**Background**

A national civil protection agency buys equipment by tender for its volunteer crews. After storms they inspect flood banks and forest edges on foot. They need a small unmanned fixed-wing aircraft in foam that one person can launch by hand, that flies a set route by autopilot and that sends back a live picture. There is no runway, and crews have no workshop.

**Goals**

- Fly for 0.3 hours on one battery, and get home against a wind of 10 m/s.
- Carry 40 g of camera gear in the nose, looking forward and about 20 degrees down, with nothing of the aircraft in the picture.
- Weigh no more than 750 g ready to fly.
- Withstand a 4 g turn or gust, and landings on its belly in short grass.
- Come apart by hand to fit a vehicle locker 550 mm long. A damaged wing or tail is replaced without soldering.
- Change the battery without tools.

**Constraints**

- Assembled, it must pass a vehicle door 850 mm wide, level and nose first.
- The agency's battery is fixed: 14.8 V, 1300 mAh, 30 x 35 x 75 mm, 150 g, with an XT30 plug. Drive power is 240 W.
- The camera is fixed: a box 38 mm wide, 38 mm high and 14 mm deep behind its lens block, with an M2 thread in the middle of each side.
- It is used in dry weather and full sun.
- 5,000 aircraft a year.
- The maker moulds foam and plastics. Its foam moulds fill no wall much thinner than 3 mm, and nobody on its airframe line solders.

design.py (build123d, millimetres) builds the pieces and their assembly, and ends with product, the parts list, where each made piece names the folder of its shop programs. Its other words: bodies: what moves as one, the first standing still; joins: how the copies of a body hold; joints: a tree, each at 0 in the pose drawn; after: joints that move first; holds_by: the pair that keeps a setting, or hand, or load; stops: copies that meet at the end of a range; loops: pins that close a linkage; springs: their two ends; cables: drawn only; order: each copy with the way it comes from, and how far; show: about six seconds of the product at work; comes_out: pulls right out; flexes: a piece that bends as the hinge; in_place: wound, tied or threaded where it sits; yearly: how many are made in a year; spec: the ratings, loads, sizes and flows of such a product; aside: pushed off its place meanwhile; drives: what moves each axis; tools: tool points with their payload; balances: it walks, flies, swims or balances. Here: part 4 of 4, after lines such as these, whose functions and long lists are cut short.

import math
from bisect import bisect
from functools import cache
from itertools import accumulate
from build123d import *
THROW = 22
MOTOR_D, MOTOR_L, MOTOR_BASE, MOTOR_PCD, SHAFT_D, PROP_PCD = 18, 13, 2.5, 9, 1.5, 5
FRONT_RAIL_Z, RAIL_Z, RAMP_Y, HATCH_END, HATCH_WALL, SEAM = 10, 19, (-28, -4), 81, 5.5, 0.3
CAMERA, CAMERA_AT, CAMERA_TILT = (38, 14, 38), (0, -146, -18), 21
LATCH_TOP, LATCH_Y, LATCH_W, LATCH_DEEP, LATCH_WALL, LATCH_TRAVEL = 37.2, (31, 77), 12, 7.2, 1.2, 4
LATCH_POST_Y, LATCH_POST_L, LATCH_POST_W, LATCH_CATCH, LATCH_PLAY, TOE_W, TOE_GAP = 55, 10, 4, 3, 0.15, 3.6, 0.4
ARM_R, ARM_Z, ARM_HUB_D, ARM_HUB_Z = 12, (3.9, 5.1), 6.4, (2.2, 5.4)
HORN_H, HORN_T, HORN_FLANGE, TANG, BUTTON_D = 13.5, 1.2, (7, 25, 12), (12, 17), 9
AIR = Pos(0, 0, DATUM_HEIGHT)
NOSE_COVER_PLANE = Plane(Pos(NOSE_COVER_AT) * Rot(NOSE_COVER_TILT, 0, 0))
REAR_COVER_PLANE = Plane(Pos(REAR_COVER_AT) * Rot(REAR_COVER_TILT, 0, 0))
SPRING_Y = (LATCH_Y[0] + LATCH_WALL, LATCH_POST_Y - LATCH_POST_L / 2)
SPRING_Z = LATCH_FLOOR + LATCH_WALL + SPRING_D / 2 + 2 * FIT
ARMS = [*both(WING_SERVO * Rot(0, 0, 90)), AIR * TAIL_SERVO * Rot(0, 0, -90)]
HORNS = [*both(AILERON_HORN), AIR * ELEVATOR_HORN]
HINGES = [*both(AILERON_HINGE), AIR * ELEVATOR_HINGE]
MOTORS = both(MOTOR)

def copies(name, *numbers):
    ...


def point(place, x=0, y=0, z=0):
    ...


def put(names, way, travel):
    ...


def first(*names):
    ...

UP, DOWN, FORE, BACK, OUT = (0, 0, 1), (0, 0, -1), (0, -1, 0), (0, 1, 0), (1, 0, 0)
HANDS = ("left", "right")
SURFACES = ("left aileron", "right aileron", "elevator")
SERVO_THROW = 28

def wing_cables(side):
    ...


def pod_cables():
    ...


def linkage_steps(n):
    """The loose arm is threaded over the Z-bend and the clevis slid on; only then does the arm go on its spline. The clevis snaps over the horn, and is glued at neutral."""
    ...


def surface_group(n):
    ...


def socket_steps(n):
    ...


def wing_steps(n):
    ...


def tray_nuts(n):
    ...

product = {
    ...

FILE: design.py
    "joints": [
        *({"name": f"{hand} propeller", "type": "hinge", "on": "airframe", "moves": f"{hand} rotor", "at": point(motor, z=MOTOR_L / 2), "axis": FORE}
          for hand, motor in zip(HANDS, MOTORS)),
        *({"name": f"{name} servo", "type": "hinge", "on": "airframe", "moves": f"{name} arm", "at": point(arm), "axis": list(Plane(arm).z_dir),
           "range": [-SERVO_THROW, SERVO_THROW]} for name, arm in zip(SURFACES, ARMS)),
        *({"name": name, "type": "hinge", "on": "airframe", "moves": name, "at": point(hinge), "axis": list(Plane(hinge).x_dir), "range": [-THROW, THROW],
           "flexes": f"Hinge strip-{n}"} for n, (name, hinge) in enumerate(zip(SURFACES, HINGES), 1)),
        # The elevator rod's ball joints are a Z-bend and a clevis, whose play allows the 3 degrees that they lean
        *({"name": f"{name} rod", "type": "ball" if name == "elevator" else "hinge", "on": f"{name} arm", "moves": f"{name} rod",
           "at": point(arm, ARM_R, 0, sum(ARM_Z) / 2), "axis": list(Plane(arm).z_dir)} for name, arm in zip(SURFACES, ARMS)),
        {"name": "hatch", "type": "slide", "on": "airframe", "moves": "hatch", "at": point(AIR, 0, 0, RAIL_Z),
         "axis": UP, "range": [0, 40], "comes_out": True, "holds_by": ["Latch hook-1", "Latch bridge-1"], "after": {"latch": LATCH_TRAVEL}},
        {"name": "latch", "type": "slide", "on": "hatch", "moves": "latch", "at": point(AIR, 0, LATCH_POST_Y, SPRING_Z), "axis": FORE, "range": [0, LATCH_TRAVEL]},
    ],
    "stops": [{"joint": "hatch", "at": 0, "between": ["Hatch-1", "Pod deck-1"]},
              *({"joint": "latch", "at": at, "between": ["Latch hook-1", "Latch guide-1"]} for at in (0, LATCH_TRAVEL))],
    "loops": [{"between": [f"{name} rod", name], "at": point(horn, z=HORN_H), "axis": list(Plane(horn).y_dir), **({"type": "ball"} if name == "elevator" else {})}
              for name, horn in zip(SURFACES, HORNS)],
    "springs": [{"copy": "Latch spring-1", "from": ["hatch", point(AIR, 0, SPRING_Y[0], SPRING_Z)], "to": ["latch", point(AIR, 0, SPRING_Y[1], SPRING_Z)]}],
    "drives": [
        *({"joint": f"{hand} propeller", "by": [f"Motor stator-{n}", f"Motor bell-{n}"], "rated": 0.02, "peak": 0.03, "speed": 180000}
          for n, hand in enumerate(HANDS, 1)),
        *({"joint": f"{name} servo", "by": [f"Servo case-{n}", f"Servo output-{n}"], "rated": 0.04, "peak": 0.1, "speed": 600} for n, name in enumerate(SURFACES, 1)),
    ],
    "tools": [{"on": "Camera mount-1", "at": point(AIR, *CAMERA_AT), "payload_kg": 0.04}],
    "balances": True,
    # Battery rail, 14.8 V, 20 A at most: battery, XT30 plug and shunt on the power board, then four branches with a fuse each, so that a fault in one spares the others.
    #   Each wing, 12 A fuse: XT30 feed plug, 20 AWG leads, two 7 A blades a pole and a 15 A drive plug to its 20 A speed controller (9 A at full throttle),
    #     then a 15 A motor plug and three phase leads. Both motors are wired alike and keyed; the autopilot sets each one's direction over its throttle lead.
    #   Video radio, 1 A fuse: 0.25 A with the camera, by its own pair of leads and a JST XH plug that enters no 5 V or logic socket. Converter, 4 A fuse.
    # 5 V rail, 5 A: converter on the power board, set to 5.3 V for the drop in the servos' leads; it runs down to 6.2 V. It feeds the aileron servos (1.2 A each, stalled) by signal plugs of 2 A and the wing leads,
    #   the elevator servo (1.2 A) by its own 3 A plug and the lead through the boom, the tip lights (20 mA each), whose return a transistor on the board switches,
    #   and the autopilot (0.3 A) by one lead with doubled contacts. The autopilot passes 5 V on to the satellite receiver and the control receiver.
    # Camera rail, 5 V, 0.5 A: the video radio's camera output feeds the camera (0.2 A) by the lead that brings back its video. The radio's coax goes to the antenna.
    # Autopilot: throttle, aileron, elevator and light signals go by a second lead to the power board, and on by the same plugs as the 5 V;
    #   satellite receiver (serial, and I2C for its compass), control receiver and video radio have a plug each.
    # The pack has no protection board: the autopilot warns of low voltage and the speed controllers cut off at 12 V, while radio and servos stay alive for the glide.
    # Stop: disarming by radio, or loss of the throttle signal, cuts the speed controllers; pulling the XT30 plug cuts everything.
    "cables": [*pod_cables(), *wing_cables(1), *wing_cables(-1)],
    "order": [
        {"group": "aircraft", "steps": [
            *({"group": f"{hand} strip", "steps": [first(f"Bay strip-{n}"), put(tray_nuts(n), DOWN, 5)]} for n, hand in enumerate(HANDS, 1)),
            first("Pod tub-1"), put("@left strip", UP, 45), put("@right strip", UP, 45), put("Battery tray-1", UP, 45),
            {"group": "avionics", "steps": [
                first("Controller tray-1"), put("Damping pad-1", UP, 10), put("Autopilot-1", UP, 15), put("Control receiver-1", UP, 10),
                {"group": "power board", "steps": [first("Power board-1"), put(["Battery socket-1", "Servo header-1", *copies("Feed socket", 1, 2), *copies("Signal socket", 1, 2)], UP, 15)]},
                put("@power board", UP, 15), put(copies("Board screw", *range(9, 13)), UP, 25), put("Video radio-1", UP, 25), put(copies("Radio screw", 1, 2), UP, 20),
                put([*copies("Lead plug", 1, 2, 3, 5, 6), "Radio plug-1"], UP, 10)]},
            put("@avionics", UP, 50), put(copies("Tray screw", *range(1, 9)), UP, 45),
            *socket_steps(1), *socket_steps(2), put("Boom socket-1", UP, 25), put("Pod deck-1", UP, 25), put(["Latch bridge-1", *copies("Magnet", 1, 2, 3, 4)], UP, 25),
            put([*copies("Feed plug", 1, 2), *copies("Signal plug", 1, 2)], UP, 50),
            {"group": "nose", "steps": [first("Nose-1"), put("Satellite receiver-1", UP, 25), put("Nose cover-1", NOSE_COVER_PLANE.z_dir, 15),
                                        put("Camera mount-1", FORE, 10), put("Camera-1", FORE, 25),
                                        put("Camera screw-1", OUT, 12), put("Camera screw-2", (-1, 0, 0), 12)]},
            put("@nose", FORE, 20), put(copies("Lead plug", 4, 7), UP, 55), put("Belly pan-1", DOWN, 25), put("Boom collar-1", BACK, 20),
            {"group": "tail", "steps": [
                first("Tailplane-1"), put("Tail stiffener-1", DOWN, 10), put("Hinge strip-3", BACK, 45), surface_group(3), put("@surface 3", BACK, 45),
                put("Tail bracket top-1", UP, 20), put(["Servo case-3", "Servo output-3"], UP, 25), put(copies("Servo screw", 1, 2), UP, 15),
                # The servo's lead and plug go down the boom before the lower shell and the cross bolt are fitted
                put("Boom-1", DOWN, 20), put("Tail bracket bottom-1", DOWN, 15), put("Boom bolt-1", UP, 25), put("Boom nut-1", DOWN, 8),
                *linkage_steps(3), put("Fin foot-1", UP, 20), put(copies("Tail screw", 1, 2), DOWN, 30), put("Fin-1", UP, 10)]},
            # The lead goes in ahead of the boom; the collar is slack while the boom springs the jaws' studs apart, and is then screwed home
            put("@tail", BACK, 40), put("Servo plug-3", UP, 45),
            put("Rear cover-1", REAR_COVER_PLANE.z_dir, 15), put("Antenna-1", REAR_COVER_PLANE.z_dir, 15), put("Antenna plug-1", UP, 60),
            {"put": ["Antenna tie-1"], "in_place": "tied"},
            put("Spar-1", OUT, 230), *wing_steps(1), *wing_steps(2),
            {"put": ["Battery-1"], "path": [[0, 14.5, 0], [0, 0, 70]]}, {"put": ["Battery strap-1"], "in_place": "wound"}, put("Battery plug-1", UP, 45),
            {"group": "rear hatch", "steps": [first("Rear hatch-1"), put(copies("Magnet", 7, 8), DOWN, 8)]}, put("@rear hatch", UP, 25)]},
        first("Hatch-1"), put(copies("Magnet", 5, 6), DOWN, 8), put("Latch guide-1", UP, 12), put("Latch spring-1", UP, 12),
        put("Latch knob-1", UP, 12), put("Latch hook-1", DOWN, 35), put("Latch screw-1", DOWN, 35),
        # The aircraft stands still and the hatch is pressed down on it, while the hook's ramp pushes the latch forward
        {**put("@aircraft", DOWN, 45), "aside": {part: [0, -LATCH_TRAVEL, 0] for part in ("Latch knob-1", "Latch hook-1", "Latch screw-1")}},
    ],
    "show": [
        {"move": {**{f"{name} servo": SERVO_THROW for name in SURFACES}, "left propeller": 360, "right propeller": -360}, "seconds": 1.2},
        {"move": {**{f"{name} servo": -SERVO_THROW for name in SURFACES}, "left propeller": 1440, "right propeller": -1440},
         "seconds": 1.6, "steady": True},
        {"move": {"left aileron servo": 20, "right aileron servo": -20, "elevator servo": 15, "left propeller": 2880, "right propeller": -2880},
         "seconds": 1.6, "steady": True},
        {"move": {"left aileron servo": 0, "right aileron servo": 0, "elevator servo": 0, "left propeller": 4320, "right propeller": -4320},
         "seconds": 1.6, "steady": True},
    ],
    "spec": {"grams": 675, "size": [730, 670, None], "volts": 14.8, "watts": 240, "run_hours": 0.3},
}
